# Six-axis collaborative robot arm

**Who and why**
- A builder of palletising and machine-tending cells wants a heavy-payload arm of its own. It will build and repair the arms in its own workshop.
- People work beside the arm without a fence and lift heavy boxes by hand today.

**Performance**
- Payload 30 kg, reach 1800 mm
- Speed: 90°/s on the first two axes, 120°/s on the next two, 180°/s on the last two
- Every axis turns a full turn each way
- Repeatability ±0.1 mm
- Arm mass 93 kg
- Duty: pick-and-place cycles over two shifts

**Must fit**
- Stand: six M12 screws on a 232 mm circle, and two 8 mm dowels opposite each other at 118 mm radius, midway between screws. The foot stays within a 300 mm circle.
- Tool: ISO 9409-1-80-6-M8, with 24 V, 1 A, two inputs and two outputs at the flange
- Our cabinet, through one connection at the foot: 48 V, 1100 W lasting and 55 A for two seconds; a separate logic supply; a CAN bus; two independent safe-stop outputs

**Environment and safety**
- IP54, 0 to 50 °C
- Nothing outside the skin that boxes or sleeves can catch on
- The arm stops when it touches a person. No single fault in the stop path may keep it moving or let it fall (ISO 10218-1).

**Service**
- The drive electronics can be replaced on the stand without setting any axis's zero again.

**Volume and cost**
- 60 arms a year
- A middle-priced product: cost matters, but not ahead of payload and safety. Tooling has to make sense at this volume.

The designer's answer:

**What the shoulder has to hold**

The payload alone puts 30 × 9.81 × 1.8 = 530 N m on the shoulder at full stretch. The arm's own weight nearly doubles that. I estimate 1000 N m at the shoulder and 430 N m at the elbow, to be confirmed by weighing the parts.

A counterweight would relieve the shoulder, but balancing 500 N m on a 0.4 m lever takes 500 / (9.81 × 0.4) = 127 kg, more than the whole arm may weigh. Motors in the foot would need belts and coaxial shafts through the joints, in the room that the cables need. So each axis gets its own drive, coaxial and hollow, because the cables must run inside.

I split the reach into 850 mm of upper arm, 790 mm of forearm and a wrist offset of 160 mm. The wrist axes are offset instead of meeting at one point, so one wrist joint can be used three times and each can turn fully.

**Three joint sizes**

One joint size for all six axes would be simplest to stock. But the large gear unit weighs 10 kg and the wrist's 1.5 kg. Three large ones in the wrist would add 25 kg and eat most of the payload. I use two large joints, one medium and three small.

For the reducer, a planetary gear with 3 arcminutes of backlash moves the tool 1.6 mm at full reach, against ±0.1 mm asked. Strain wave gears avoid that, and they are short and hollow.

- **Base and shoulder:** the motor gives 9.5 N m through 160:1. That is 1520 N m, or 1090 after about 28% loss, against 1000 needed. 90°/s is 15 rpm, so the motor runs at 2400 rpm.
- **Elbow:** 5.7 N m through 120:1 gives 500 N m after losses, against 430. The motor also runs at 2400 rpm.
- **Wrists:** 1.35 N m through 100:1 gives 100 N m after losses. The tool face can lie √(160² + 132²) = 207 mm from axis 4, so 30 kg there needs 61 N m. The other 39 N m carry the wrist's own weight and a load centred beyond the flange. The fastest motors run at 3000 rpm.

Lifting at full stretch and full speed takes 1000 N m × 1.57 rad/s = 1570 W at the output and about 2200 W at the motor, more than the lasting 1100 W. The two-second allowance of 55 A × 48 V = 2640 W lasts long enough, since even the half turn from bottom to top takes two seconds. It leaves 440 W for winding and bridge losses and the other axes, still to be added up. The controller plans moves within that sum.

The brakes sit on the motor shafts and hold 10 × 160 = 1600, 7.5 × 120 = 900 and 2 × 100 = 200 N m. I size the links for these torques.

Each gear unit's crossed roller bearing also carries the tilt. The large one is good for 1700 N m against an estimated worst case of 1580, the elbow's for 759 against 710, and the wrist's for 156 against 125. The first two have only 8% and 7% in hand on estimates, and a wrist's brake can put 200 N m on its neighbour's bearing, so all three have to be worked out before release. All three sizes need a special through bore, and the large and elbow units also a wider roller circle than stock, so they are made to order.

**Links: stiff tubes between castings**

The upper arm is a 6061 tube, Ø152.4 × 6.35. The payload bends it by 0.44 mrad, or 0.6 mm at the tool. The forearm's Ø114.3 tube in its place would give 1.9 mm. Stress at the bored end is only 17 MPa at 1600 N m, so stiffness sets the size. Tubes are bonded over turned spigots, and a pin at each end clocks them.

The T-shaped joint housings, the base and the forearm bend are sand castings in A356. Milling a large housing from solid would start from a billet of over 30 kg, and die-casting tools can't be paid back by 60 arms. Sand casting asks for cores, generous blends and walls of 8, 6 and 4.5 mm. Bores and seats are machined.

The seams between links come apart for service. A driver could reach axial screws only from alongside the Ø208 skin, so they would need a flange that stands out from it. Instead a turned spigot enters an H7 bore, and a ring of radial countersunk screws clamps it: twenty-four M6, sixteen M6 or twelve M5. A rubber band covers them. I estimate 1950, 1000 and 260 N m of friction grip, which needs a test. The dowel only clocks the joint.

**A full turn without a slip ring**

Five loose strands run from board to board through the hollow shafts: two power wires, a bus and two stop wires. Only the bus and a thin return go on through the last shaft to the tool board. Each strand is gripped at its board and runs free to the clip in the next link, or at the foot to the socket. With 0.6 m free, one turn shears the skin of a 4.2 mm wire by 2.1 × 6.28 / 600 = 2.2%. At base, shoulder and wrists the free length lies in a coil; in the forearm it hangs slack. Power wires are 6 mm² up to the elbow and 1.5 mm² beyond, behind a 15 A fuse.

The stop lines stay separate all the way. One is the only supply of brake coils and gate drivers. The other enables the gate drivers and closes a second switch in the brake's return. Losing either one stops the drive and closes the brakes with no processor involved.

**Zero, heat and sealing**

Each joint has encoders on motor and output. The output's 20 bits resolve 1800 × 2π / 2²⁰ = 0.011 mm at full reach. The reader's plate has four screws of its own, so the drive board comes off without disturbing the zero.

At the large joints a separate aluminium plate takes the bridge's 25 W to two cast lugs. At about 0.9 K/W that is 23 K. Elbow and wrist use one plate for reader and board, with pads to cast ledges. Poured filler carries the motor's heat into the housing.

Lip seals close the outputs. Foam gaskets sit under the moulded ABS caps and the elbow's snap-in cover.

**Building it**

Gear, motor, brake and encoders form a cartridge that is built on the bench and slides into its housing from the output end. At the wrists the reader's plate follows from the cap end, because it lies over a ledge of the housing. The arm then goes up joint by joint from the foot, with the harness threaded as it grows. The upper arm tube is bonded in place, and slack inside it lets the elbow stand off while its clip is closed. Caps go on last.

**Check against the brief**

- **Payload and reach:** the reach is met, at 850 + 790 + 160 = 1800 mm; the payload is to be confirmed by weighing the parts. With the load's centre at 1800 mm the shoulder has 9% in hand. The second brakes below, 0.7 kg at the elbow and 0.7 kg in the wrists, add 0.7 × 9.81 × (0.85 + 1.7) = 18 N m and leave 7%. Axis 4 sets the limit for bulky loads: with about 12 N m for the wrist's own weight, the load's centre may lie (100 − 12) / 294 = 0.30 m from that axis, or about 120 mm beyond the tool face. There the shoulder needs 294 × (0.30 − 0.16) = 41 N m more and keeps about 3%. The tilt on the bearings, above all the elbow's, still has to be worked out for such a load.
- **Speeds:** reached on each axis by ratio and motor speed, but to be tested under full load, since the large motors' back voltage is then 0.21 × 251 × √(2/3) = 43 V of the 48 V. The drop in windings and wires has to fit in the other 5 V, or the motors need a faster winding. Not all axes can give rated torque at top speed together.
- **Full turns:** met by each joint on its own, with no hard stops, but not by the shoulder on a floor stand. The controller keeps some poses out: with the elbow folded, the wrist would meet the base housing. On a floor stand the shoulder can't pass straight down: the elbow would be 850 − 190 = 660 mm below the foot, with the forearm's line only 56 mm beside the base axis, where the stand is. A full turn there needs a bracket that is open below.
- **Repeatability:** to be tested.
- **Mass:** missed. My sum is about 102 kg against 93. With the second brakes below, about 4 kg, it is 106, and I see no cheap saving. Will the buyer accept 106 kg?
- **Duty:** to be tested. The large joints' rated torque is their gears' limit for mean torque, and the elbow's is above its gear's catalogue rating, so constant work at full reach with 30 kg shortens shoulder and elbow gear life. The next gear size is Ø226 and doesn't fit the Ø208 housing. Gear life has to be worked out for the cell's cycle, and the gears changed before it ends.
- **Stand and foot:** met: six M12 holes on 232 mm, two 8 mm dowel holes at 118 mm radius midway between screws, and Ø256 against 300.
- **Tool face and tool supply:** met: six M8 on 80 mm, and an eight-pin M8 socket in the flange's side for 24 V, 1 A, two inputs and two outputs.
- **Cabinet:** met by one socket: 30 A lasting and 60 A peak against 1100 / 48 = 23 A and 55 A, with five control pins for logic supply, CAN and stop lines.
- **IP54 and 0 to 50 °C:** to be tested.
- **Nothing to catch on:** met by the arm itself. The arm's own cables run inside and the seam screws are covered. Only the cabinet's lead at the foot and a gripper's lead at the flange are outside. The gripper's needs an angled plug and a tie, so that boxes can't catch it.
- **Contact stop and single faults:** the contact stop is to be tested; single faults are missed. Contact is sensed from motor current and the difference between the encoders. A 30 kg box at 1.57 × 1.8 = 2.8 m/s hurts before any touch can stop it, so each cell gets a safety scanner, wired to the cabinet's safety controller, that slows the arm when someone is near. The contact test sets that speed. Each joint has only one brake, and if that slips, nothing else holds the joint once the drives are off. Each joint needs a second brake that can catch and hold it alone, before the arm has dropped far. The pair mustn't put 2 × 1600 = 3200 N m on the shoulder, and the second brake's length and weight have to be worked in.
- **Electronics change:** to be tested. At all six joints the board comes off without moving the encoders, and the elbow's Ø102 board passes its Ø104 opening. The board also stores the count of turns. A dead board can't give it, so the controller keeps a copy and writes it to the new one.
- **Volume and cost:** not costed. The cap moulds, the made-to-order gear units and each cell's safety scanner are the items to watch. The cost of an arm, with its share of the moulds, must be known before release.

**One slipping brake still drops the arm**

The second brakes aren't in the model that follows yet. They, the contact test, the other open sums and tests above and the buyer's answer on weight hold up its release.

design.py (build123d, millimetres) builds the pieces and their assembly, and ends with product, the parts list, where each made piece names the folder of its shop programs. Its other words: bodies: what moves as one, the first standing still; joins: how the copies of a body hold; joints: a tree, each at 0 in the pose drawn; couples: gears, screws, belts and cables; cables: drawn only; order: each copy with the way it comes from, and how far; show: about six seconds of the product at work; stands: false if it is held, hung or bolted down; mounted: what a wall, door or bench holds; yearly: how many are made in a year; spec: the ratings, loads, sizes and flows of such a product; drives: what moves each axis; tools: tool points with their payload; unit: two parts of one bought reducer or screw; tolerances: datums, sizes and fits that matter, by piece. Part 1 of 3:

FILE: design.py
"""Six-axis collaborative robot arm: 30 kg payload, 1800 mm reach, 93 kg."""

import math
from functools import cache
from itertools import accumulate
from types import SimpleNamespace

from build123d import *


# ---------------------------------------------------------------- links
UPPER_ARM, FOREARM = 850, 790
WRIST_PITCH, WRIST_ROLL = 2, 1
BASE_BAND, SHOULDER_BAND, BAND = 18, 28, 17  # widths of the seams
SEAM_GAP = 0.5  # between a turning housing and the sleeve and band of its neighbour
EDGE_BREAK = 0.4  # on every cut edge that a hand meets; drawn on rims and holes, and left to the programs on free-form outlines

BASE_D, BASE_RIM, BASE_CONE = 256, 15, 54
FOOT_PCD, FOOT_HOLE, FOOT_BOLTS, FOOT_FLOOR = 232, 13.5, 6, 13  # M12
POCKET_R, POCKET_FLARE = 11.5, 50
FOOT_DOWEL, FOOT_DOWEL_R, FOOT_DOWEL_ANGLES, DOWEL_POCKET_R = 8, 118, (60, 240), 9
BOSS_X, BOSS_W, BOSS_TOP, SOCKET_Z, SOCKET_D, SOCKET_PITCH, SOCKET_FLANGE = 114, 66, 47, 23, 18, 20, 2
BAY_W, BAY_FLARE, BAY_CORNER = 72, 35, 10  # the rim is cut back in front of the socket
SOCKET_DEPTH = 14
BASE_ROOM_D, BASE_ROOM_H = 184, 34
COVER_D, COVER_RECESS, COVER_T, COVER_PCD = 206, 5, 1.52, 196

ARM_TUBE, ARM_WALL = 152.4, 6.35
FORE_TUBE, FORE_WALL = 114.3, 4.76
ARM_SOCKET, FORE_SOCKET, SOCKET_RUN_OUT = 141, 106, 2  # the tubes' bored ends
BOND_GAP, ARM_LAP, FORE_LAP = 0.2, 50, 40  # epoxy joints of the tubes
TUBE_PIN, PIN_SINK, ARM_PIN_ANGLE, FORE_PIN_ANGLE = (6, 10), 0.2, 180, 270  # a pin clocks each end, behind the upper arm and under the forearm
HOLDER_T, HOLDER_PRESS, HOLDER_DEPTH, HOLDER_SLOT = 12, 2, 2, 7  # foam discs that carry the harness through the tubes
COLLAR_BORE, COLLAR_SCREW, COLLAR_SCREWS, COLLAR_WELL, COLLAR_GRIP, COLLAR_PILOT = 128, (6, 20), 16, 11, 9, 4
LOWER_COLLAR_D, LOWER_COLLAR_T, LOWER_PCD, COLLAR_COVER_H = 196, 15, 178, 13
UPPER_COLLAR_T, UPPER_PCD, UPPER_PILOT_D = 25, 167, 140
BEND_DROP, BEND_RUN = 108, 120  # from the elbow seam to the forearm's axis, and from the elbow axis to the tube
BEND_WALL, BEND_RING, BEND_BORE = 6, 32, 90
PLUG_COLLAR, PLUG_THROAT, PLUG_BORE = 3, 66, 94
ELBOW_COVER_D = 110
ELBOW_COVER_T, ELBOW_OPENING, ELBOW_RECESS, ELBOW_CATCH, ELBOW_RELIEF = 2.5, 104, 3.85, 9, (107, 4)
ELBOW_END_WALL, ELBOW_GASKET_T, FINGERS, FINGER_T, BARB, BARB_LENGTH = 10.5, 2, 4, 1, 0.7, 3
FINGER_R, FINGER_GAP_ANGLE, FINGER_CUTTER = ELBOW_OPENING / 2 - 0.5, 57, 12.7

TOOL_LENGTH = 40
TOOL_PCD, TOOL_THREAD, TOOL_HOLES, TOOL_RECESS_D, TOOL_RECESS, TOOL_DOWEL = 80, 8, 6, 50, 6, 8  # ISO 9409-1-80-6-M8
TOOL_DOWEL_DEPTH, TOOL_SOCKET_PITCH, SMALL_SCREW = 10, 1, (3, 8)
TOOL_FLAT, TOOL_SOCKET_Z, TOOL_SOCKET_WELL, TOOL_SOCKET_SINK, TOOL_SOCKET_PROUD = 55.5, -38, 17, 10, 1
TOOL_SOCKET_THREAD, TOOL_SOCKET_HOLE, TOOL_SOCKET_WALL, TOOL_SOCKET_BACK, TOOL_NUT = 10, 10.2, 3.5, 6, (14, 2.5)
TOOL_BAY_W, TOOL_BAY_Z, TOOL_BAY_CORNER = 24, -45, 6  # the socket goes in from a bay of the board's room
TOOL_ROOM_D, TOOL_BOARD_Z, TOOL_SUMP_D, TOOL_SUMP_Z, TOOL_BOARD_D, TOOL_BOARD_PCD = 68, -43, 52, -47, 66, 58

# ---------------------------------------------------------------- joints
# A joint's z runs from the output end of its housing toward the cap, and its branch points along +y.
# Screws are (thread, length)
OUTPUT_Z, GEAR_PILOT = -4, 4  # the gear's output face; length of its pilot toward the motor
PLATE_T, SINK_T, STANDOFF, STANDOFF_D, BOARD_T = 4.76, 6.35, 8, 4.2, 1.6
BEARING_FIT = 0.01  # k5
DOWEL_PLAY = 0.1  # round a dowel's free end: the spigot centres a link, and the dowel only clocks it
GASKET_T, GASKET_GAP, CORE_FILLET, CAP_DRAFT, CAP_FLOOR, CAP_WASHER_T = 3, 2, 3, 1, 3, 1
SPRUE_OVER_WALL, SPRUE_STUMP = 1.5, 0.5  # a cap's sprue is this much thicker than its wall, and is cut off this far from it
SLIP, TIGHT, HEAD_SINK = 0.04, 0.02, 0.4  # TIGHT: a hole is this much under its dowel
SEAT_PLAY, END_PLAY, GROMMET_PRESS, BAND_STRETCH = 0.02, 0.05, 0.4, 0.01  # SEAT_PLAY: round a bearing's outer ring, and in an encoder ring
WASHER_W, SPRING_MODULUS = 2.7, 206000
SEAL_SHOULDER, BEARING_LIP, WAVE_RECESS = 3, 1.5, 2  # SEAL_SHOULDER: from the shaft seal to the front bearing
SNAP_T, SNAP_W, SNAP_GROOVE_W, SNAP_GAP = 1.5, 2.3, 1.6, 4  # DIN 9927
CARRIER_SCREWS, CARRIER_ENGAGED = 4, 4.5
TRACK_GAP, READ_GAP, READER_RIM, READER_SCREW = 0.5, 3, 17, (3, 6)  # READ_GAP: from the output's track to the plate that carries the reader
TUBE_BEARING_IN, TUBE_BEARING_SEAT = 2.5, 2.8  # from that plate's underside
GRIP_WEB, GRIP_LIP_T, GRIP_LIP, GUARD_FLANGE_T = 1.5, 1.2, 3.5, 1.5  # GRIP_LIP: a grip's lips are this much wider than its hole
CLIP_W, CLIP_T, CLIP_ASIDE, CLIP_SCREW = 7, 1, 4, (3, 6)  # CLIP_ASIDE: from a clip's loop to its screw
LEDGE_W, LEDGE_T, SHELL_PAD, SHELL_GAP = 26, 9, (9, 22, 1), 0.8  # cast ledges that take a drive plate's heat through pads
LUG_STOCK, SEAT_LUG_W, RIM_LIP, SINK_SCREW = 1.5, 26, 5, (6, 16)
TIE_BOLTS, BRAKE_SCREWS, BOARD_SCREWS, CAP_SCREWS, OUTPUT_SCREWS, WAVE_SCREWS = 6, 3, 4, 4, 8, 4
TIE_ANGLE, CORNER_ANGLE, SPACER_ANGLES, SET_SCREW_ANGLE = 30, 45, (60, 120, 240, 300), 90
PITCH = {2.5: 0.45, 3: 0.5, 4: 0.7, 5: 0.8, 6: 1, 8: 1.25, 10: 1.5, 14: 2}
CLEARANCE = {3: 3.4, 4: 4.5, 5: 5.5, 6: 6.6, 8: 9, 10: 11, 14: 15.5}
CAP_HEAD = {3: (5.5, 2.5), 4: (7, 3), 5: (8.5, 4), 6: (10, 5), 8: (13, 6), 10: (16, 8), 14: (21, 12)}  # ISO 4762: head, key
SUNK_HEAD = {3: (6.72, 2), 4: (8.96, 2.5), 5: (11.2, 3), 6: (13.44, 4)}  # ISO 10642: head, key
SPACER_SIZES = {3: (5.5, 6, 7), 4: (7, 8, 11), 5: (8, 8, 11), 6: (10, 10, 11)}  # across the flats, stud, depth of the inner thread


class Joint:
    """One size of joint. The places along its axis follow from the lengths of its parts."""

    def __init__(self, **sizes):
        self.__dict__.update(sizes)
        self.ring_end = self.gear_seat + self.ring
        self.boss_end = self.race_end + 4
        self.wall_z = self.gear_end + GEAR_PILOT
        self.seal_z = self.gear_end + 0.5
        self.seal_end = self.seal_z + self.shaft_seal[2]
        self.bearing_z = self.seal_end + SEAL_SHOULDER
        self.bearing_end = self.bearing_z + self.front_bearing[2]
        self.carrier_z = self.bearing_z - (self.carrier_screw[1] - CARRIER_ENGAGED)
        self.carrier_d, self.carrier_pcd = self.front_bearing[1] + 15, self.front_bearing[1] + 8
        self.winding_z = self.bearing_end + BEARING_LIP + 1
        self.stack_z = self.winding_z + self.end_turns
        self.winding_end = self.stack_z + self.stack + self.end_turns
        self.rear_z = self.winding_end + 1
        self.motor_end = self.rear_z + 2
        self.rear_end = self.rear_z + self.rear_t
        self.brake_end = self.rear_end + self.brake_t
        self.wave_end = self.gear_end - 1
        self.wave_z = self.wave_end - self.wave
        self.shaft_z, self.shaft_end = self.wave_end - WAVE_RECESS, self.brake_end + TRACK_GAP + self.track_h
        self.track_z = self.shaft_end + TRACK_GAP + self.track_h
        self.plate_z = self.track_z + READ_GAP
        self.spacer = round(self.plate_z - self.rear_end)
        self.tube_d, self.tube_end = self.tube_bearing[0], self.plate_z + TUBE_BEARING_IN
        self.tube_flat = self.tube_d / 2 + 0.2
        # With a heat sink of its own, the board stands on that, and not on the reader's plate.
        self.drive_z, self.plate_t, self.grip_web = (self.deck_z, PLATE_T, SINK_T) if self.sink_d else (self.plate_z, SINK_T, GRIP_WEB)
        self.drive_end, self.board_z = self.drive_z + SINK_T, self.drive_z + STANDOFF
        # A plate with an ear lies over its ledge; one that is too wide for the cap end comes with the cartridge, and lies under its ledges.
        self.ledge_z = self.drive_z - SHELL_GAP if self.ear else self.drive_end + SHELL_GAP
        self.shoulder_bore = self.motor_d + 1


def polar(r, angle):
    return r * math.cos(math.radians(angle)), r * math.sin(math.radians(angle))


def plug_size(piece, size, wire_z, pins=0, pitch=0, drill=0, row=0, tabs=0):
    """A plug in its board socket: (width, length, height), the height of its wires, the pins that pass the board `row` behind its wire face,
    and the tabs that pass it so far ahead of the pins."""
    return SimpleNamespace(piece=piece, size=size, wire_z=wire_z, pins=pins, pitch=pitch, drill=drill, row=row, tabs=tabs)


def strand(d, colour, x, y=0):
    return SimpleNamespace(d=d, colour=colour, x=x, y=y)


def loose_strands(name, power_d, colours, xs, loop):
    """Two power wires and the bus in a row, with a stop wire on each side of the bus. `loop` is the outside of their clip."""
    power = [strand(power_d, colour, x) for colour, x in zip(colours, xs)]
    stops = [strand(STOP_D, colour, xs[2], side * STOP_ASIDE) for colour, side in (("yellow", 1), ("pink", -1))]
    return SimpleNamespace(name=name, strands=[*power, strand(BUS_D, "violet", xs[2]), *stops], bend=math.ceil(2 * BEND * power_d) / 2, loop=loop)


# Plugs
XT60, LCC60 = plug_size("Large harness plug", (16, 31, 8.5), 4.2, 2, 7.2, 2.7, 29, 6), plug_size("Large motor plug", (26, 33, 10), 5, 3, 8, 4, 30, 6)
# The upright plugs are 28.5 tall over their solder cups; the wires leave the cups sideways, under a hood.
XT60_UPRIGHT, MR60_UPRIGHT = plug_size("Elbow harness plug", (16, 9, 30), 26.5, 2, 7.2, 4.5, 4.5), plug_size("Elbow motor plug", (21, 9, 30), 26.5, 3, 6.5, 3.6, 4.5)
XT30, MR30 = plug_size("Wrist harness plug", (11, 24, 5.5), 2.7, 2, 5, 1.9, 22, 10), plug_size("Wrist motor plug", (13, 24, 5.5), 2.7, 3, 3.5, 1.9, 22, 10)
CONTROL_PLUG, TOOL_PLUG = plug_size("Control plug", (12.5, 12, 6), 2.8, pitch=1.5), plug_size("Tool plug", (11, 12, 6), 2.8, pitch=1.5)
BRAKE_PLUG, ENCODER_PLUG = plug_size("Brake plug", (8.3, 7, 4.3), 1.5, pitch=1.25), plug_size("Signal plug", (13.3, 7, 4.3), 1.5)
PLUG_SHARE, PIN_MARGIN = 0.45, 4
BEND, BUS_D, STOP_D, STOP_ASIDE = 3.15, 2.2, 1.2, 2.5  # BEND: a cable's radius in diameters
BRAKE_WIRE_D, SENSOR_D, ENCODER_LEAD_D, TOOL_LEAD_D = 1.1, 1.6, 2, 2.8
HEAVY = loose_strands("Heavy", 4.2, ("black", "red"), (-4.6, 0.6, 5), 16)
LIGHT = loose_strands("Light", 2.2, ("red", "black"), (-3.4, -0.4, 2.8), 12)
FORE_BEND_R, FORE_SAG = 60, 25  # the harness in the forearm
SLACK_R, SLACK_TOP = 30, 210  # the service loop in the upper arm: its bends, and where it begins above the lower holder
TOOL_COIL_R, TOOL_COIL_Z, TOOL_COIL_PITCH, TOOL_COIL_END = 26, -24, 4, 120  # its last degrees lead down to the clip
# Drive boards. Plugs are (plug, x, y, angle) of the face where the wires leave; bridges are (x, y, angle), each over a thermal pad;
# notches are (angle, radius, width). Wires come up at `rise`: the harness at +y, the phases at -x, brake with winding sensor and encoder at `lead_angle` to each side of +x.
# The elbow's board passes through the opening under the elbow cover
LARGE_BOARD = SimpleNamespace(
    name="Large", d=160, hole=26, pcd=146, pad=(34, 16, 2), bridges=[(-45, 33, 0), (-28, 0, 270), (-45, -33, 180)], notches=[],
    plugs=dict(shaft=(XT60, -2, -31, 90), branch=(XT60, -6, 76, 90), motor=(LCC60, -79, 0, 180),
               shaft_control=(CONTROL_PLUG, 24, 0, 180), branch_control=(CONTROL_PLUG, 10.5, 77, 90)),
    lead_angle=15, signal_r=78, rise=dict(branch=89.5, branch_control=86, motor=92.5, signal=85.5), shaft_wires=HEAVY, branch_wires=HEAVY)
ELBOW_BOARD = SimpleNamespace(
    name="Elbow", d=102, hole=16, pcd=93, pad=(22, 12, 2), bridges=[(-21, 23, 180), (21, -25, 0), (-22, -23, 0)],
    notches=[(90, 43, 32), (180, 43, 24), (25, 42, 7), (-25, 42, 7)],
    plugs=dict(shaft=(XT30, -1.5, -15, 90), branch=(XT60_UPRIGHT, -4, 34.5, 90), motor=(MR60_UPRIGHT, -37, 0, 180),
               shaft_control=(CONTROL_PLUG, 27, 0, 180), branch_control=(CONTROL_PLUG, 11.5, 38, 90)),
    lead_angle=25, signal_r=41, rise=dict(branch=47.8, branch_control=46.5, motor=47.8, signal=50), shaft_wires=LIGHT, branch_wires=HEAVY)
WRIST_BOARD = SimpleNamespace(
    name="Wrist", d=85, hole=16, pcd=77, pad=(12, 7, 2), bridges=[(-22.5, 17, 180), (-13, 25, 180), (-22, -17, 0)], notches=[],
    plugs=dict(shaft=(XT30, -1.5, -15, 90), branch=(XT30, 1, 41.5, 90), motor=(MR30, -42, 0, 180),
               shaft_control=(CONTROL_PLUG, 27, 0, 180), branch_control=(CONTROL_PLUG, 15.5, 37, 90)),
    lead_angle=25, signal_r=41, rise=dict(branch=48.5, branch_control=46, motor=47, signal=49.2), shaft_wires=LIGHT, branch_wires=LIGHT)

# rollers: (circle, z, half the diagonal) of the output bearing. lugs: (angle, length of the post on it); posts and bare lugs end at deck_z.
# washer: (strip, waves, how far it is squeezed). grip: its hole and the flats of that. guard: bore, outside, flange. coil: the harness's radius and z beyond the output.
LARGE = Joint(
    name="Large", od=208, wall=8, length=250, branch_z=118, branch=120, blend=116, branch_rim=22,
    slant=25, slant_z=183, cap_top_d=203, cap_edge=32, cap_wall=3, inset_d=127, inset=5, inset_blend=4, cap_pcd=180, cap_screw=(4, 10),
    deck_z=218.5, lugs=[(68, 0), (112, 0), (210, 60), (330, 60)], lug_r=88, lug_m=SINK_SCREW[0], ledges=[], ear=False,
    sleeve_d=204, spigot_d=184, spigot=24, throat_d=156, seam_z=-9, seam_screw=(6, 20), seam_screws=24, dowel=(6, 16), dowel_r=85,
    lip_seal=(175, 195, 8), web_d=150, web_z=-19, output_d=124, output_pcd=84, output_screw=(14, 35),
    gear=50, ratio=160, gear_d=190, gear_body=157, gear_flange=39, gear_seat=58, gear_end=82, ring=30, race_end=35, rollers=(144, 29, 8.5),
    gear_pcd=174, gear_screw=(8, 55), gear_screws=14, spline_d=127, pilot_d=135, wave=18, wave_pcd=49, wave_screw=(5, 25),
    motor_d=158, stator_d=132, gap_d=84, rotor_bore=58, stack=40, end_turns=8, tie_pcd=146, tie_bolt=(6, 110), rear_t=13,
    shaft_seal=(58, 72, 7), front_bearing=(60, 78, 10), rear_bearing=(55, 72, 9), tube_bearing=(30, 37, 4), bearings=("6812", "6811", "6706"),
    shaft_bore=40, hub_d=54, hub_flats=50, tail_d=48, spring_gap=1.5, washer=(0.7, 6, 0.8), snap_groove=58.8, carrier_screw=(3, 12),
    tube_seal=(35, 42, 4), tube=(38.1, 5.56), ring_seat=32, grip=(24, 21), guard=(25, 28, 35), coil=(45, -39.5),
    brake_d=106, brake_t=24, brake_pcd=96, brake_screw=(4, 35), phase_wire=4.2, lead_r=58,
    track_d=80, output_track_d=56, track_h=5, set_screw=(3, 6),
    plate_screw=(4, 12), spacer_pcd=116, plate_d=128, plate_notches=[], board=LARGE_BOARD,
    sink_d=190, sink_notches=[(90, 82, 34), (180, 84, 32), (15, 81, 10), (-15, 81, 10)],
    motor_nm=9.5, motor_kt=0.21, brake_nm=10, tilt_nm=1700, rated=1090, peak=1530,
    grams=dict(outer=3700, inner=3100, flex=350, spline=1500, wave=1350, stator=2700, rotor=850, brake=1150, disc=150, front=105, rear=80, tube=8))
ELBOW = Joint(
    name="Elbow", od=182, wall=6, length=215, branch_z=102, branch=112, blend=100, branch_rim=19, end_edge=34,
    lugs=[], ledges=[147, 213, 270], ledge_r=53.5, ledge_d=129, ear=False,
    sleeve_d=178, spigot_d=160, spigot=20, throat_d=132, seam_z=-8.5, seam_screw=(6, 20), seam_screws=16, dowel=(6, 16), dowel_r=73,
    lip_seal=(145, 165, 8), web_d=122, web_z=-16, output_d=100, output_pcd=68, output_screw=(10, 30),
    gear=40, ratio=120, gear_d=160, gear_body=127, gear_flange=27, gear_seat=46, gear_end=64, ring=26, race_end=26, rollers=(119, 29, 6),
    gear_pcd=144, gear_screw=(8, 45), gear_screws=10, spline_d=102, pilot_d=108, wave=14, wave_pcd=40, wave_screw=(4, 20),
    motor_d=128, stator_d=104, gap_d=70, rotor_bore=48, stack=34, end_turns=6, tie_pcd=118, tie_bolt=(5, 90), rear_t=11,
    shaft_seal=(48, 60, 5), front_bearing=(50, 65, 7), rear_bearing=(45, 58, 7), tube_bearing=(25, 32, 4), bearings=("6810", "6809", "6705"),
    shaft_bore=32, hub_d=44, hub_flats=40, tail_d=39, spring_gap=1.5, washer=(0.7, 5, 0.7), snap_groove=48.8, carrier_screw=(3, 10),
    tube_seal=(28, 35, 4), tube=(31.75, 4.76), ring_seat=26.5, grip=(18, 16), guard=(20, 23, 30),
    brake_d=90, brake_t=18, brake_pcd=80, brake_screw=(4, 25), phase_wire=3.4, lead_r=ELBOW_BOARD.rise["motor"],
    track_d=68, output_track_d=48, track_h=5, set_screw=(3, 6),
    plate_screw=(5, 16), spacer_pcd=112, plate_d=127, plate_notches=ELBOW_BOARD.notches, board=ELBOW_BOARD, sink_d=0,
    motor_nm=5.7, motor_kt=0.21, brake_nm=7.5, tilt_nm=759, rated=500, peak=800,
    grams=dict(outer=1900, inner=1650, flex=200, spline=900, wave=800, stator=1400, rotor=500, brake=600, disc=90, front=52, rear=40, tube=7))
WRIST = Joint(
    name="Wrist", od=116, wall=4.5, length=151, branch_z=75, branch=68, blend=67, branch_rim=10,
    slant=21, slant_z=110, cap_top_d=111, cap_edge=17, cap_wall=2.2, inset_d=66, inset=3, inset_blend=3, cap_pcd=96, cap_screw=(3, 8), mouth_d=106,
    deck_z=130, lugs=[(45, 10), (135, 10), (225, 35), (315, 35)], lug_r=48, lug_m=3, ledges=[110], ledge_r=41.5, ledge_d=105.5, ear=True,
    sleeve_d=113, spigot_d=101, spigot=17, throat_d=80, seam_z=-8.5, seam_screw=(5, 16), seam_screws=12, dowel=(4, 10), dowel_r=45,
    lip_seal=(95, 110, 6), web_d=62, web_z=-11, output_d=64, output_pcd=42, output_screw=(8, 20),
    gear=25, ratio=100, gear_d=107, gear_body=85, gear_flange=10, gear_seat=32, gear_end=44, ring=18, race_end=18, rollers=(64, 9, 3.6),
    gear_pcd=96, gear_screw=(5, 20), gear_screws=10, spline_d=63, pilot_d=69, wave=10, wave_pcd=26, wave_screw=(3, 16),
    motor_d=85, stator_d=68, gap_d=42, rotor_bore=33, stack=22, end_turns=4, tie_pcd=77, tie_bolt=(4, 65), rear_t=9,
    shaft_seal=(32, 42, 4), front_bearing=(35, 47, 7), rear_bearing=(30, 42, 7), tube_bearing=(15, 21, 4), bearings=("6807", "6806", "6702"),
    shaft_bore=20, hub_d=29, hub_flats=27, tail_d=26.5, spring_gap=1, washer=(0.6, 4, 0.6), snap_groove=33.9, carrier_screw=(3, 8),
    tube_seal=(18, 24, 3), tube=(19.05, 3.175), ring_seat=16.5, grip=(15, 13), guard=(12, 14, 20), coil=(26, -25),
    brake_d=58, brake_t=13, brake_pcd=51, brake_screw=(3, 20), phase_wire=1.6, lead_r=30.9,
    track_d=43, output_track_d=33, track_h=4, set_screw=(2.5, 5),
    plate_screw=(3, 12), spacer_pcd=75, plate_d=85, plate_notches=[], board=WRIST_BOARD, sink_d=0,
    motor_nm=1.35, motor_kt=0.17, brake_nm=2, tilt_nm=156, rated=100, peak=200,
    grams=dict(outer=600, inner=340, flex=60, spline=290, wave=210, stator=370, rotor=100, brake=190, disc=30, front=29, rear=24, tube=4))

BASE_TOP = BASE_CONE + BASE_BAND
ARM_TUBE_LENGTH = UPPER_ARM - (LARGE.branch - COLLAR_PILOT + LOWER_COLLAR_T) - (ELBOW.branch + UPPER_COLLAR_T)
FORE_TUBE_LENGTH = FOREARM - BEND_RUN - (WRIST.branch + BAND + PLUG_COLLAR)
ARM_SPIGOT, FORE_SPIGOT = ARM_SOCKET - BOND_GAP, FORE_SOCKET - BOND_GAP
TOOL_FACE, TOOL_FLAT_END = -BAND - TOOL_LENGTH, -BAND - 2


# ---------------------------------------------------------------- features
def chamfered(profile):
    """The corners of a turned section (diameter, z); a third number is a chamfer on that corner."""
    corners = []
    for before, (d, z, *chamfer_size), after in zip(profile[-1:] + profile[:-1], profile, profile[1:] + profile[:1]):
        for other in (before, after) if chamfer_size else ():
            step = chamfer_size[0] / math.hypot((other[0] - d) / 2, other[1] - z)
            corners.append((d + (other[0] - d) * step, z + (other[1] - z) * step))
        if not chamfer_size:
            corners.append((d, z))
    return corners


def turned(profile):
    with BuildPart() as body:
        with BuildSketch(Plane.XZ) as section:
            Polygon(*[(d / 2, z) for d, z in chamfered(profile)], align=None)
        revolve(section.sketch, Axis.Z)
    return body.part


def ring(bore, outside, z0, z1):
    return turned([(bore, z0), (outside, z0), (outside, z1), (bore, z1)])


def radial(d, z, angle):
    """A place on a round face, with its +z pointing outward."""
    return Rot(0, 0, angle) * Pos(d / 2, 0, z) * Rot(0, 90, 0)


def circle_of(pcd, count, z, start=0, up=True):
    """Places on a bolt circle. A place's +z points out of the hole, which is where a screw's head sits."""
    return [Pos(*polar(pcd / 2, start + 360 * k / count), z) * Rot(0 if up else 180, 0, 0) for k in range(count)]


def cut(tool, places=(Location(),)):
    add([place * tool for place in places], mode=Mode.SUBTRACT)


def tap_depths(m, engaged):
    """Depth of the thread and of its drilled hole for a screw that goes in so far."""
    thread = math.ceil(2 * (engaged + 1.6 * PITCH[m])) / 2
    return thread, thread + math.ceil(4 * PITCH[m]) / 2


def tap_drill(m):
    return round(m - PITCH[m] + 0.001, 1)


def drilled(d, depth):
    return turned([(0, 1), (d, 1), (d, -depth), (0, -depth - 0.3 * d)])


def tapped(m, engaged):
    thread, hole = tap_depths(m, engaged)
    return turned([(0, 1), (m, 1), (m, -thread), (tap_drill(m), -thread), (tap_drill(m), -hole), (0, -hole - 0.3 * tap_drill(m))])


def through(d, depth):
    return ring(0, d, -depth - 0.5, 0.5)


def broken_mouth(d):
    """Takes the edge off a hole in the face z = 0."""
    return turned([(0, 0.2), (d + 2 * EDGE_BREAK + 0.4, 0.2), (d - 0.4, -EDGE_BREAK - 0.2), (0, -EDGE_BREAK - 0.2)])


def broken_rim(d):
    """Takes the outer edge off a round face at z = 0."""
    return turned([(d - 2 * EDGE_BREAK - 0.4, 0.2), (d + 0.4, 0.2), (d + 0.4, -EDGE_BREAK - 0.2)])


def sunk_mouth(m):
    return SUNK_HEAD[m][0] + 2 * HEAD_SINK


def countersunk(m, depth):
    mouth = sunk_mouth(m)
    return turned([(0, 0.2), (mouth + 0.4, 0.2), (CLEARANCE[m], (CLEARANCE[m] - mouth) / 2), (CLEARANCE[m], -depth - 1), (0, -depth - 1)])


def dowel_hole(j):
    return drilled(j.dowel[0] + DOWEL_PLAY, j.dowel[1] / 2 + 1)


def seam_places(j, d):
    """The ring of radial screws in a seam, at diameter d."""
    return [radial(d, j.seam_z, 360 * (k + 0.5) / j.seam_screws) for k in range(j.seam_screws)]


def seam_engaged(j):
    return j.seam_screw[1] + HEAD_SINK - (j.sleeve_d - j.spigot_d) / 2


def sleeve(j, band, at=Location()):
    """The socket of a link for an output flange: H7 bore with a shoulder, a dowel hole and countersunk radial holes under the band."""
    add(at * turned([(j.throat_d, -band), (j.sleeve_d, -band), (j.sleeve_d, -SEAM_GAP, 0.3), (j.throat_d, -SEAM_GAP)]))
    cut(turned([(0, -j.spigot), (j.spigot_d, -j.spigot), (j.spigot_d, -SEAM_GAP - 0.5), (j.spigot_d + 2, 0), (0, 0)]), [at])
    cut(countersunk(j.seam_screw[0], (j.sleeve_d - j.spigot_d) / 2), [at * place for place in seam_places(j, j.sleeve_d)])
    cut(dowel_hole(j), [at * Pos(j.dowel_r, 0, -j.spigot)])


def spigot_holes(j):
    cut(tapped(j.seam_screw[0], seam_engaged(j)), seam_places(j, j.spigot_d))
    cut(drilled(j.dowel[0] - TIGHT, j.dowel[1] / 2), [Pos(j.dowel_r, 0, -j.spigot) * Rot(180, 0, 0)])


def branch_frame(j, beyond=0):
    """The frame on a housing's branch, with z pointing out of it."""
    return Pos(0, j.branch + beyond, j.branch_z) * Rot(-90, 0, 0)


def slant_frame(j, above=0):
    return Pos(0, 0, j.slant_z) * Rot(j.slant, 0, 0) * Pos(0, 0, above)


# ---------------------------------------------------------------- skin
@cache
def tee(r, blend, z0, z1, zb, reach, end=0):
    """A barrel along z with a branch of the same radius along +y at zb. The crotches are quarter tori that run out `blend` from both axes.
    With `end`, the barrel closes at z1 with that edge radius, and its back flows into the branch."""
    arc, diagonal = Edge.make_three_point_arc, math.sqrt(0.5)
    low, high, top, sag = zb - blend, zb + blend, z1 - end, blend * (1 - diagonal)
    front = lambda z: Edge.make_circle(r, Plane.XY.offset(z), 0, 180)
    back = lambda z: Edge.make_circle(r, Plane.XY.offset(z), 180, 360)
    mouth = lambda y, way: Edge.make_circle(r, Plane((0, y, zb), (1, 0, 0), (0, 1, 0)), 90 + 90 * way, 270 + 90 * way)
    crotch = lambda x, way: arc((x, 0, zb + way * blend), (x, sag, zb + way * sag), (x, blend, zb))
    faces = [Face(Wire([front(z0), back(z0)])), Face.extrude(back(z0), (0, 0, top - z0)), Face.extrude(front(z0), (0, 0, low - z0)),
             Face.revolve(front(low), 90, Axis((0, blend, low), (-1, 0, 0))),
             *(Face.extrude(mouth(blend, way), (0, reach - blend, 0)) for way in (1, -1)), Face(Wire([mouth(reach, 1), mouth(reach, -1)]))]
    if not end:
        faces += [Face.revolve(front(high), 90, Axis((0, blend, high), (1, 0, 0))), Face.extrude(front(high), (0, 0, z1 - high)), Face(Wire([front(z1), back(z1)]))]
        faces += [Face(Wire([crotch(x, -1), crotch(x, 1), Edge.make_line((x, 0, low), (x, 0, high))])) for x in (r, -r)]
        return Solid(Shell(faces)).fix()
    flat, tall = r - end, z1 - zb
    # control rows along the branch: y, half the width of the flat, height over the branch axis
    spans = [[(0, flat, tall), (0.45 * flat, flat, tall), (0.83 * flat, 0.8 * flat, tall), (1.03 * flat, 0.36 * flat, tall)],
             [(1.03 * flat, 0.36 * flat, tall), (1.18 * flat, 0.03 * flat, tall), (0.82 * blend, 0, r), (blend, 0, r)]]
    flank = lambda s, rows: Edge.make_bezier(*[(s * r, y, zb + h - r + w) for y, w, h in rows])
    ridge = lambda s, rows: Edge.make_bezier(*[(s * w, y, zb + h) for y, w, h in rows])
    faces.append(Face.revolve(arc((r, 0, top), (flat + end * diagonal, 0, top + end * diagonal), (flat, 0, z1)), 180, Axis((0, 0, 0), (0, 0, -1))))
    for s in (1, -1):
        for rows in spans:
            net = [[(s * r, y, zb + h - r + w), (s * r, y, zb + h), (s * w, y, zb + h)] for y, w, h in rows]
            faces.append(Face.make_bezier_surface(net, [[1, diagonal, 1]] * 4))
        faces.append(Face(Wire([crotch(s * r, -1), flank(s, spans[1]), flank(s, spans[0]), Edge.make_line((s * r, 0, low), (s * r, 0, top))])))
    y, w, _ = spans[1][0]
    faces.append(Face(Wire([arc((flat, 0, z1), (0, -flat, z1), (-flat, 0, z1)), ridge(1, spans[0]), Edge.make_line((w, y, z1), (-w, y, z1)), ridge(-1, spans[0])])))
    faces.append(Face.make_surface_from_curves(ridge(1, spans[1]), ridge(-1, spans[1])))
    return Solid(Shell(faces)).fix()


@cache
def bend_body(start_d, end_d):
    """Round sections that flow from the elbow seam, round the corner, into the forearm tube, tangent at both ends.
    Each control row gives a point of the back, a point of the throat and the half height."""
    r0, r1 = start_d / 2, end_d / 2
    rows = [((-r0, -BAND), (r0, -BAND), r0),
            ((-r0, -BAND - 0.62 * (BEND_DROP - BAND + r1)), (r0, -BAND - 0.55 * (BEND_DROP - BAND - r1)), r0),
            ((5, -BEND_DROP - r1), (BEND_RUN - 0.6 * (BEND_RUN - r0), -BEND_DROP + r1), r1),
            ((BEND_RUN, -BEND_DROP - r1), (BEND_RUN, -BEND_DROP + r1), r1)]
    faces = [Face(Wire([Edge.make_circle(r, plane, start, start + 90) for start in (0, 90, 180, 270)]))
             for r, plane in ((r0, Plane.XY.offset(-BAND)), (r1, Plane(BEND_END)))]
    for side in (1, -1):
        for half in (0, 1):
            net = [[(row[half][0], 0, row[half][1]), (row[half][0], side * row[2], row[half][1]),
                    ((row[0][0] + row[1][0]) / 2, side * row[2], (row[0][1] + row[1][1]) / 2)] for row in rows]
            faces.append(Face.make_bezier_surface(net, [[1, math.sqrt(0.5), 1]] * 4))
    return Solid(Shell(faces)).fix()


def cap_body(j, inside=0):
    """A cap's outer shape, or with `inside` the room under its wall."""
    top, r, r_top = j.length - inside, j.od / 2 - inside, j.cap_top_d / 2 - inside
    inset_r, lowest, draft = j.inset_d / 2 + inside / 2, j.slant_z - j.od / 2 * math.tan(math.radians(j.slant)), math.tan(math.radians(CAP_DRAFT))
    side = [(r + 5 * draft, lowest - 5), (r - (j.slant_z - lowest) * draft, j.slant_z), (r_top, top)]
    with BuildPart() as body:
        with BuildSketch(Plane.XZ) as section:
            Polygon((0, lowest - 5), *side, (inset_r + 0.7 * j.inset, top), (inset_r, top - j.inset), (0, top - j.inset), align=None)
            for corner, radius in (((r_top, top), j.cap_edge - inside), ((inset_r + 0.7 * j.inset, top), j.inset_blend - inside), ((inset_r, top - j.inset), j.inset_blend + inside)):
                fillet(section.vertices().sort_by_distance(corner)[0], radius)
        revolve(section.sketch, Axis.Z)
    return body.part


# ---------------------------------------------------------------- housings
def lug_places(j, posts=(False, True)):
    """The machined seats of the lugs without and with posts."""
    return [Rot(0, 0, angle) * Pos(j.lug_r, 0, j.deck_z - post) for angle, post in j.lugs if bool(post) in posts]


def lug_sizes(j):
    """Radius of a lug's nose, its thickness, and the spot face under a post."""
    return j.lug_m + 1, 2 * j.lug_m + 2, 2 * j.lug_m + 3


def lug(j, width=0):
    """As cast; it runs out into the wall."""
    nose, thickness, _ = lug_sizes(j)
    with BuildPart() as body:
        with BuildSketch(Plane.XY.offset(-thickness)):
            with Locations((j.od / 6 - nose, 0)):
                RectangleRounded(j.od / 3, width, nose) if width else SlotOverall(j.od / 3, 2 * nose)
        extrude(amount=thickness + LUG_STOCK)
    return body.part


def ledge_face(j):
    """The plane of a housing's ledges, with z toward the drive plate."""
    return Pos(0, 0, j.ledge_z) * Rot(0 if j.ear else 180, 0, 0)


def ledge(j):
    """As cast, with its nose at x = 0; it runs out into the wall."""
    with BuildPart() as body:
        with BuildSketch(Plane.XY.offset(-LEDGE_T)):
            RectangleRounded(j.od / 2, LEDGE_W, 2, align=(Align.MIN, Align.CENTER))
        extrude(amount=LEDGE_T + LUG_STOCK)
    return body.part


def ledge_places(j, x=0, z=0):
    return [Rot(0, 0, angle) * ledge_face(j) * Pos(j.ledge_r + x, 0, z) for angle in j.ledges]


def rim_lip(j):
    """Where the slant cuts the flared crotch, the wall grows inward, so that the gasket has a seat all round."""
    with BuildPart() as lip:
        add(ring(j.mouth_d, 2 * j.od, j.ring_end, j.length + 20))
        split(lip.part, Plane(slant_frame(j, -RIM_LIP)), Keep.TOP)
    return lip.part


def housing_room(j, throat_d, past=1):
    """The cored room of a T housing: all behind the gear's seat ring, and the cable way through the branch."""
    r, end = j.od / 2 - j.wall, getattr(j, "end_edge", 0)
    with BuildPart() as way:
        add(branch_frame(j) * ring(0, throat_d, -j.branch + 20, past))
        cut(ring(0, j.od - 4, 0, j.ring_end))
    with BuildPart() as room:
        add(tee(r, j.blend, 0, j.length - ELBOW_END_WALL if end else j.length + 10, j.branch_z, j.branch, end and end - j.wall))
        split(room.part, Plane.XY.offset(j.ring_end), Keep.TOP)
        split(room.part, Plane(branch_frame(j, -j.branch_rim)), Keep.BOTTOM)
        fillet({*room.faces().sort_by(Axis.Z)[0].edges(), *room.faces().sort_by(Axis.Y)[-1].edges()}, CORE_FILLET)
        add(way.part)
        if hasattr(j, "mouth_d"):
            cut(rim_lip(j))
        for at, (_, post) in zip(lug_places(j), j.lugs):
            cut(lug(j, 0 if post else SEAT_LUG_W), [at])
        if j.ledges:
            cut(ledge(j), ledge_places(j))
    return room.part


def gear_bore(j):
    """Seats of the lip seal and the gear (H7), the shoulder, and the way for the motor."""
    _, seal_d, seal_t = j.lip_seal
    return [(seal_d + 3, -1), (seal_d, 0.5), (seal_d, seal_t + 0.5), (j.gear_d + 1, seal_t + 0.5), (j.gear_d, seal_t + 1), (j.gear_d, j.gear_seat),
            (j.shoulder_bore + 1, j.gear_seat), (j.shoulder_bore, j.gear_seat + 0.5), (j.shoulder_bore, j.ring_end + 1)]


def gear_places(j, z):
    return circle_of(j.gear_pcd, j.gear_screws, z, 180 / j.gear_screws, up=False)


def gear_engaged(j):
    return j.gear_screw[1] - j.gear_flange


def housing(j, throat_d):
    end = getattr(j, "end_edge", 0)
    with BuildPart() as part:
        add(tee(j.od / 2, j.blend, 0, j.length, j.branch_z, j.branch, end))
        if not end:
            split(part.part, Plane(slant_frame(j)), Keep.BOTTOM)
        cut(housing_room(j, throat_d))
        cut(turned([(0, -1), *gear_bore(j), (0, j.ring_end + 1)]))
        cut(broken_rim(j.od), [Rot(180, 0, 0)])
        cut(tapped(j.gear_screw[0], gear_engaged(j)), gear_places(j, j.gear_seat))
        if j.lugs:
            _, thickness, spot = lug_sizes(j)
            cut(ring(0, spot, 0, LUG_STOCK + 1), lug_places(j, [True]))
            cut(through(j.lug_m, thickness), lug_places(j))
        if j.sink_d:
            cut(ring(0, j.sink_d + 1, j.deck_z, j.length))
        else:
            cut(ring(0, j.ledge_d, 0, LUG_STOCK + 1), [ledge_face(j)])
    return part.part


def collar_places(pcd, z=0, up=True):
    return circle_of(pcd, COLLAR_SCREWS, z, 180 / COLLAR_SCREWS, up)


def collar_seat(j, pcd, at):
    cut(tapped(COLLAR_SCREW[0], COLLAR_SCREW[1] - COLLAR_GRIP), [at * place for place in collar_places(pcd)])
    cut(drilled(j.dowel[0] - TIGHT, j.dowel[1] / 2), [at * Pos(pcd / 2, 0, 0)])


def make_base_housing():
    with BuildPart() as part:
        add(housing(LARGE, LARGE.throat_d))
        sleeve(LARGE, SHOULDER_BAND, branch_frame(LARGE, SHOULDER_BAND))
    return part.part


def make_shoulder_housing():
    with BuildPart() as part:
        add(housing(LARGE, LARGE.throat_d))
        recess = [(0, -COLLAR_PILOT), (LOWER_COLLAR_D, -COLLAR_PILOT), (LOWER_COLLAR_D, -0.5), (LOWER_COLLAR_D + 3, 1), (0, 1)]
        cut(turned(recess), [branch_frame(LARGE)])
        cut(broken_rim(LARGE.od), [branch_frame(LARGE)])
        collar_seat(LARGE, LOWER_PCD, branch_frame(LARGE, -COLLAR_PILOT))
    return part.part


def make_elbow_housing():
    j = ELBOW
    with BuildPart() as part:
        add(housing(j, j.throat_d))
        pilot = [(0, -COLLAR_PILOT - 2), (UPPER_PILOT_D, -COLLAR_PILOT - 2), (UPPER_PILOT_D, -0.5), (UPPER_PILOT_D + 3, 1), (0, 1)]
        cut(turned(pilot), [branch_frame(j)])
        cut(broken_rim(j.od), [branch_frame(j)])
        collar_seat(j, UPPER_PCD, branch_frame(j))
        cut(ring(0, ELBOW_OPENING, j.length - ELBOW_END_WALL - 3, j.length + 1))
        cut(ring(0, ELBOW_COVER_D, j.length - ELBOW_RECESS, j.length + 1))
        cut(broken_mouth(ELBOW_COVER_D), [Pos(0, 0, j.length)])
        cut(ring(0, ELBOW_RELIEF[0], j.length - ELBOW_CATCH - ELBOW_RELIEF[1], j.length - ELBOW_CATCH))  # a turned edge for the cover's barbs
    return part.part


def make_wrist_housing():
    with BuildPart() as part:
        add(housing(WRIST, WRIST.throat_d))
        sleeve(WRIST, BAND, branch_frame(WRIST, BAND))
    return part.part


def cap_places(j, z):
    return circle_of(j.cap_pcd, CAP_SCREWS, z, CORNER_ANGLE)


def cap_seat(j):
    """A large cap is screwed to the heat sink, a small one to posts; both stand on the housing's lugs."""
    return j.deck_z + (SINK_T if j.sink_d else 0)


def cap_wells(j, wall=0):
    """The wells of a cap's screws with their holes, or with `wall` the bosses round them."""
    m, seat, spread = j.cap_screw[0], cap_seat(j), math.tan(math.radians(CAP_DRAFT))
    floor_d, height = 2 * m + 0.4 + 2 * wall, j.length + 1 - seat
    foot = [(0, 0), (floor_d, 0)] if wall else [(0, 0), (CLEARANCE[m], 0), (CLEARANCE[m], CAP_FLOOR), (floor_d, CAP_FLOOR)]
    return [at * turned([*foot, (floor_d + 2 * spread * height, height), (0, height)]) for at in cap_places(j, seat)]


def sprue_stump(j):
    """Diameter and lower face of what stays of the sprue, under the middle of the roof."""
    return j.cap_wall + SPRUE_OVER_WALL, j.length - j.inset - j.cap_wall - SPRUE_STUMP


def make_cap(j):
    stump_d, stump_z = sprue_stump(j)
    with BuildPart() as room:
        add(cap_body(j, j.cap_wall))
        add(cap_wells(j, 0.6 * j.cap_wall), mode=Mode.SUBTRACT)
    with BuildPart() as part:
        add(cap_body(j))
        cut(room.part)
        add(ring(0, stump_d, stump_z, stump_z + 2 * SPRUE_STUMP))
        split(part.part, Plane(slant_frame(j, GASKET_GAP)), Keep.TOP)
        add(cap_wells(j), mode=Mode.SUBTRACT)
    return part.part


def oval(a, b):
    """Four arcs in place of an ellipse with the half axes a along y and b along x."""
    chord = math.hypot(a, b)
    k = (chord - a + b) / 2
    small = k * chord / a
    x, y = small * a / chord, a - small + small * b / chord
    with BuildSketch(mode=Mode.PRIVATE) as face:
        with BuildLine():
            for s in (1, -1):
                ThreePointArc((s * x, -y), (s * b, 0), (s * x, y))
                ThreePointArc((-x, s * y), (0, s * a), (x, s * y))
        make_face()
    return face.sketch


def make_cap_gasket(j):
    stretch, outer, inner = 1 / math.cos(math.radians(j.slant)), j.od / 2 - 0.8, j.od / 2 - j.wall + 0.3
    with BuildPart() as part:
        extrude(oval(outer * stretch, outer), GASKET_T)
        extrude(oval(inner * stretch, inner), GASKET_T, mode=Mode.SUBTRACT)
    return part.part


def elbow_cover_profile():
    rim, neck, root, catch = ELBOW_COVER_D - 0.6, ELBOW_OPENING - 0.5, -ELBOW_COVER_T, -ELBOW_CATCH
    barb, bore, tip, ramp = neck + 2 * BARB, neck - 2 * FINGER_T, catch - BARB_LENGTH, catch + (ELBOW_OPENING - neck) / 2
    return [(0, 0), (rim, 0, 0.5), (rim, root), (neck, root), (neck, ramp), (barb, ramp - BARB), (barb, ramp - BARB - 0.4),
            (neck - 0.2, tip), (bore, tip), (bore, root), (0, root)]


def make_elbow_cover():
    """Flush disc whose fingers snap behind the housing's end wall, on 45 degree ramps: a suction cup pulls it off. The fingers are"""
    with BuildPart() as part:
        add(turned(elbow_cover_profile()))
        with BuildSketch(Plane.XY.offset(-ELBOW_COVER_T)):
            with PolarLocations(0, FINGERS):
                SlotArc(CenterArc((0, 0), FINGER_R, -FINGER_GAP_ANGLE / 2, FINGER_GAP_ANGLE, mode=Mode.PRIVATE), FINGER_CUTTER)
        extrude(amount=-(ELBOW_CATCH + BARB_LENGTH), mode=Mode.SUBTRACT)
    return part.part


def make_elbow_gasket():
    return ring(ELBOW_OPENING + 0.4, ELBOW_COVER_D - 0.6, 0, ELBOW_GASKET_T)


def band_bore(j):
    return round((1 - BAND_STRETCH) * j.sleeve_d, 1)


def make_band(j, width):
    """Rubber band over the screws of a seam. Its bore is drawn as moulded, under the sleeve that stretches it."""
    return ring(band_bore(j), j.od, -width, -SEAM_GAP)


# ---------------------------------------------------------------- base
def foot_angles():
    return [360 * (k + 0.5) / FOOT_BOLTS for k in range(FOOT_BOLTS)]


def foot_places():
    return circle_of(FOOT_PCD, FOOT_BOLTS, FOOT_FLOOR, foot_angles()[0])


def foot_dowel_places():
    return circle_of(2 * FOOT_DOWEL_R, 2, FOOT_FLOOR, FOOT_DOWEL_ANGLES[0])


def underside(places):
    """Where holes of the foot come out."""
    return [at * Pos(0, 0, -FOOT_FLOOR) * Rot(180, 0, 0) for at in places]


def cover_places(z):
    return circle_of(COVER_PCD, 4, z, 45, up=False)


def socket_places():
    return [Pos(BOSS_X, y * SOCKET_PITCH / 2, SOCKET_Z + z * SOCKET_PITCH / 2) * Rot(0, 90, 0) for y in (1, -1) for z in (1, -1)]


def base_boss(face_x, bottom=0):
    """The arched boss that carries the socket."""
    with BuildPart() as boss:
        with BuildSketch(Plane.YZ.offset(BASE_ROOM_D / 2 - 8)) as arch:
            Polygon((-BOSS_W / 2 - 2, bottom), (BOSS_W / 2 + 2, bottom), (BOSS_W / 2 - 2, BOSS_TOP), (-BOSS_W / 2 + 2, BOSS_TOP), align=None)
            fillet(arch.vertices().group_by(Axis.Y)[-1], 22)
        extrude(arch.sketch, face_x - BASE_ROOM_D / 2 + 8)
    return boss.part


def base_room():
    j = LARGE
    return [(BASE_ROOM_D, COVER_RECESS), (BASE_ROOM_D, BASE_ROOM_H - 4, 4), (j.throat_d, BASE_ROOM_H + 4), (j.throat_d, BASE_TOP - j.spigot)]


BASE_SOCKET = Pos(BOSS_X, 0, SOCKET_Z) * Rot(0, 90, 0)
BASE_SKIN = [(BASE_D, 0), (BASE_D - 1, BASE_RIM), (LARGE.od, BASE_CONE)]

def make_base():
    with BuildPart() as part:
        add(turned([(0, 0), *BASE_SKIN, (0, BASE_CONE)]))
        cut(broken_rim(BASE_D), [Rot(180, 0, 0)])
        add(base_boss(BOSS_X))
        with BuildSketch() as bay:
            depth = BASE_D / 2 - BOSS_X
            mouth = BAY_W / 2 + depth / math.tan(math.radians(BAY_FLARE))
            Polygon((BOSS_X, BAY_W / 2), (BOSS_X, -BAY_W / 2), (BOSS_X + depth, -mouth), (BOSS_X + depth, mouth), align=None)
            fillet(bay.vertices().group_by(Axis.X)[0], BAY_CORNER)
        extrude(bay.sketch, BASE_CONE, mode=Mode.SUBTRACT)
        cut(turned([(0, -1), (COVER_D + 1, -1), (COVER_D + 1, COVER_RECESS), *base_room(), (0, BASE_TOP - LARGE.spigot)]))
        cut(broken_mouth(COVER_D + 1), [Rot(180, 0, 0)])
        sleeve(LARGE, BASE_BAND, Pos(0, 0, BASE_TOP))
        apex, spread = POCKET_R / math.sin(math.radians(POCKET_FLARE)), math.tan(math.radians(POCKET_FLARE))
        with BuildSketch(Plane.XY.offset(FOOT_FLOOR)) as pockets:
            with BuildSketch(mode=Mode.PRIVATE) as vee:
                Polygon((-apex, 0), (14, -(14 + apex) * spread), (14, (14 + apex) * spread), align=None)
                fillet(vee.vertices().sort_by(Axis.X)[0], POCKET_R)
            with PolarLocations(FOOT_PCD / 2, FOOT_BOLTS, foot_angles()[0]):
                add(vee.sketch)
            with PolarLocations(FOOT_DOWEL_R + 10, 2, FOOT_DOWEL_ANGLES[0]):
                SlotCenterToCenter(20, 2 * DOWEL_POCKET_R)
        extrude(pockets.sketch, BASE_CONE, mode=Mode.SUBTRACT)
        cut(through(FOOT_HOLE, FOOT_FLOOR), foot_places())
        cut(through(FOOT_DOWEL, FOOT_FLOOR), foot_dowel_places())
        for d, places in ((FOOT_HOLE, foot_places()), (FOOT_DOWEL, foot_dowel_places())):
            cut(broken_mouth(d), places + underside(places))
        cut(through(SOCKET_D, BOSS_X - LARGE.throat_d / 2), [BASE_SOCKET])
        cut(tapped(SMALL_SCREW[0], SMALL_SCREW[1] - SOCKET_FLANGE), socket_places())
        cut(tapped(SMALL_SCREW[0], SMALL_SCREW[1] - COVER_T), cover_places(COVER_RECESS))
    return part.part


def make_base_cover():
    with BuildPart() as part:
        with BuildSketch():
            Circle(COVER_D / 2)
            with PolarLocations(COVER_PCD / 2, 4, 45):
                Circle(CLEARANCE[3] / 2, mode=Mode.SUBTRACT)
        extrude(amount=COVER_T)
    return part.part


# ---------------------------------------------------------------- upper arm, forearm, tool flange
def lower_collar_profile():
    top, d = LOWER_COLLAR_T + ARM_LAP, LOWER_COLLAR_D - SLIP
    return [(COLLAR_BORE, 0, 1), (d, 0, 0.5), (d, LOWER_COLLAR_T, 0.5), (ARM_SPIGOT, LOWER_COLLAR_T), (ARM_SPIGOT, top, 1), (COLLAR_BORE, top, 1)]


def upper_collar_profile():
    """Like the lower collar, with z pointing into the tube."""
    top, pilot = UPPER_COLLAR_T + ARM_LAP, UPPER_PILOT_D - SLIP
    return [(COLLAR_BORE, -COLLAR_PILOT, 1), (pilot, -COLLAR_PILOT, 0.5), (pilot, 0), (ELBOW.od, 0, 0.3), (ELBOW.od, UPPER_COLLAR_T, 1),
            (ARM_SPIGOT, UPPER_COLLAR_T), (ARM_SPIGOT, top, 1), (COLLAR_BORE, top, 1)]


LOWER_PIN = radial(ARM_SPIGOT, LOWER_COLLAR_T + ARM_LAP / 2, ARM_PIN_ANGLE)
UPPER_PIN = radial(ARM_SPIGOT, UPPER_COLLAR_T + ARM_LAP / 2, 180 - ARM_PIN_ANGLE)


def pin_hole(at):
    """Reamed through a spigot's wall, tight on the pin."""
    cut(through(TUBE_PIN[0] - TIGHT, TUBE_PIN[1]), [at])


def collar(profile, pcd, thickness, pin):
    m = COLLAR_SCREW[0]
    with BuildPart() as part:
        add(turned(profile))
        cut(through(CLEARANCE[m], thickness), collar_places(pcd, thickness))
        cut(ring(0, COLLAR_WELL, 0, thickness), collar_places(pcd, COLLAR_GRIP))
        cut(broken_mouth(COLLAR_WELL), collar_places(pcd, thickness))
        cut(dowel_hole(LARGE), [Pos(pcd / 2, 0, 0) * Rot(180, 0, 0)])
        pin_hole(pin)
    return part.part


def make_lower_collar():
    return collar(lower_collar_profile(), LOWER_PCD, LOWER_COLLAR_T, LOWER_PIN)


def make_upper_collar():
    return collar(upper_collar_profile(), UPPER_PCD, UPPER_COLLAR_T, UPPER_PIN)


def collar_cover_profile():
    """Its bore is 2 % under the tube, which it grips."""
    flange, top, grip = LOWER_COLLAR_T - COLLAR_PILOT, COLLAR_COVER_H, ARM_TUBE - 3.1
    return [(LOWER_COLLAR_D + 0.3, 0), (LARGE.od, 0), (LARGE.od - 0.4, top, 1), (ARM_TUBE + 9, top), (ARM_TUBE + 4, top + 1.5), (ARM_TUBE + 2, top + 5),
            (grip, top + 5), (grip, flange), (LOWER_COLLAR_D + 0.3, flange)]


def make_collar_cover():
    return turned(collar_cover_profile())


ARM_SIZES = SimpleNamespace(d=ARM_TUBE, wall=ARM_WALL, length=ARM_TUBE_LENGTH, socket=ARM_SOCKET, lap=ARM_LAP, pin_angle=ARM_PIN_ANGLE)
FORE_SIZES = SimpleNamespace(d=FORE_TUBE, wall=FORE_WALL, length=FORE_TUBE_LENGTH, socket=FORE_SOCKET, lap=FORE_LAP, pin_angle=FORE_PIN_ANGLE)


def pin_places(t):
    return [radial(t.d, z, t.pin_angle) for z in (t.lap / 2, t.length - t.lap / 2)]


def make_link_tube(t):
    """Faced and bored at both ends. Its two pin holes lie on one line, which sets the axes at its ends parallel."""
    bore, deep = t.d - 2 * t.wall, t.lap + SOCKET_RUN_OUT
    with BuildPart() as part:
        add(turned([(t.socket, 0, 0.5), (t.d, 0), (t.d, t.length), (t.socket, t.length, 0.5), (t.socket, t.length - deep), (bore, t.length - deep),
                    (bore, deep), (t.socket, deep)]))
        cut(through(TUBE_PIN[0] + DOWEL_PLAY, t.wall), pin_places(t))
    return part.part


def holder_slot(wires):
    """The centres of its ends, and its width."""
    return wires.strands[0].x, wires.strands[-1].x, HOLDER_SLOT


def make_harness_holder(bore, wires):
    start, end, width = holder_slot(wires)
    with BuildPart() as part:
        with BuildSketch():
            Circle((bore + HOLDER_PRESS) / 2)
            with Locations(((start + end) / 2, 0)):
                SlotCenterToCenter(end - start, width, mode=Mode.SUBTRACT)
        extrude(amount=HOLDER_T)
    return part.part


BEND_END = Pos(BEND_RUN, 0, -BEND_DROP) * Rot(0, 90, 0)
BEND_PIN, PLUG_PIN = BEND_END * radial(FORE_SPIGOT, FORE_LAP / 2, FORE_PIN_ANGLE), radial(FORE_SPIGOT, PLUG_COLLAR + FORE_LAP / 2, 270 - FORE_PIN_ANGLE)


def bend_room(past=1):
    with BuildPart() as room:
        add(bend_body(ELBOW.od - 2 * BEND_WALL, BEND_BORE + 4))
        split(room.part, Plane.XY.offset(-BEND_RING), Keep.BOTTOM)
        split(room.part, Plane.YZ.offset(BEND_RUN - 6), Keep.BOTTOM)
        fillet(room.faces().sort_by(Axis.Z)[-1].edges(), CORE_FILLET)
        add(ring(0, ELBOW.throat_d, -BEND_RING - 2, -BAND + past))
        add(BEND_END * ring(0, BEND_BORE, -10, FORE_LAP + past))
    return room.part


def make_forearm_bend():
    with BuildPart() as part:
        add(bend_body(ELBOW.od, FORE_TUBE))
        add(BEND_END * turned([(0, 0), (FORE_SPIGOT, 0), (FORE_SPIGOT, FORE_LAP, 1), (0, FORE_LAP)]))
        cut(bend_room())
        sleeve(ELBOW, BAND)
        pin_hole(BEND_PIN)
    return part.part


def forearm_plug_profile():
    j, end = WRIST, PLUG_COLLAR + FORE_LAP
    return [(PLUG_THROAT, -j.spigot, 1), (j.spigot_d - SLIP, -j.spigot, 0.5), (j.spigot_d - SLIP, 0), (FORE_TUBE, 0), (FORE_TUBE, PLUG_COLLAR),
            (FORE_SPIGOT, PLUG_COLLAR), (FORE_SPIGOT, end, 1), (PLUG_BORE, end, 1), (PLUG_BORE, 8), (PLUG_THROAT, -1)]


def make_forearm_plug():
    with BuildPart() as part:
        add(turned(forearm_plug_profile()))
        spigot_holes(WRIST)
        pin_hole(PLUG_PIN)
    return part.part


TOOL_SOCKET = Pos(-TOOL_FLAT + TOOL_SOCKET_SINK, 0, TOOL_SOCKET_Z) * Rot(0, -90, 0)
TOOL_BAY_X = TOOL_SOCKET.position.X + TOOL_SOCKET_WALL


def tool_board_places(z):
    return circle_of(TOOL_BOARD_PCD, 3, z, 0)


def tool_flange_profile():
    """Below the sleeve."""
    return [(0, TOOL_FACE + TOOL_RECESS), (TOOL_RECESS_D, TOOL_FACE + TOOL_RECESS), (TOOL_RECESS_D, TOOL_FACE, 0.5), (WRIST.od, TOOL_FACE, 1), (WRIST.od, -BAND),
            (TOOL_ROOM_D, -BAND, 0.5), (TOOL_ROOM_D, TOOL_BOARD_Z), (TOOL_SUMP_D, TOOL_BOARD_Z), (TOOL_SUMP_D, TOOL_SUMP_Z), (0, TOOL_SUMP_Z)]


def tool_places():
    return circle_of(TOOL_PCD, TOOL_HOLES, TOOL_FACE, 180 / TOOL_HOLES, up=False)


TOOL_DOWEL_PLACE, TOOL_WELL_MOUTH = Pos(TOOL_PCD / 2, 0, TOOL_FACE) * Rot(180, 0, 0), TOOL_SOCKET * Pos(0, 0, TOOL_SOCKET_SINK)
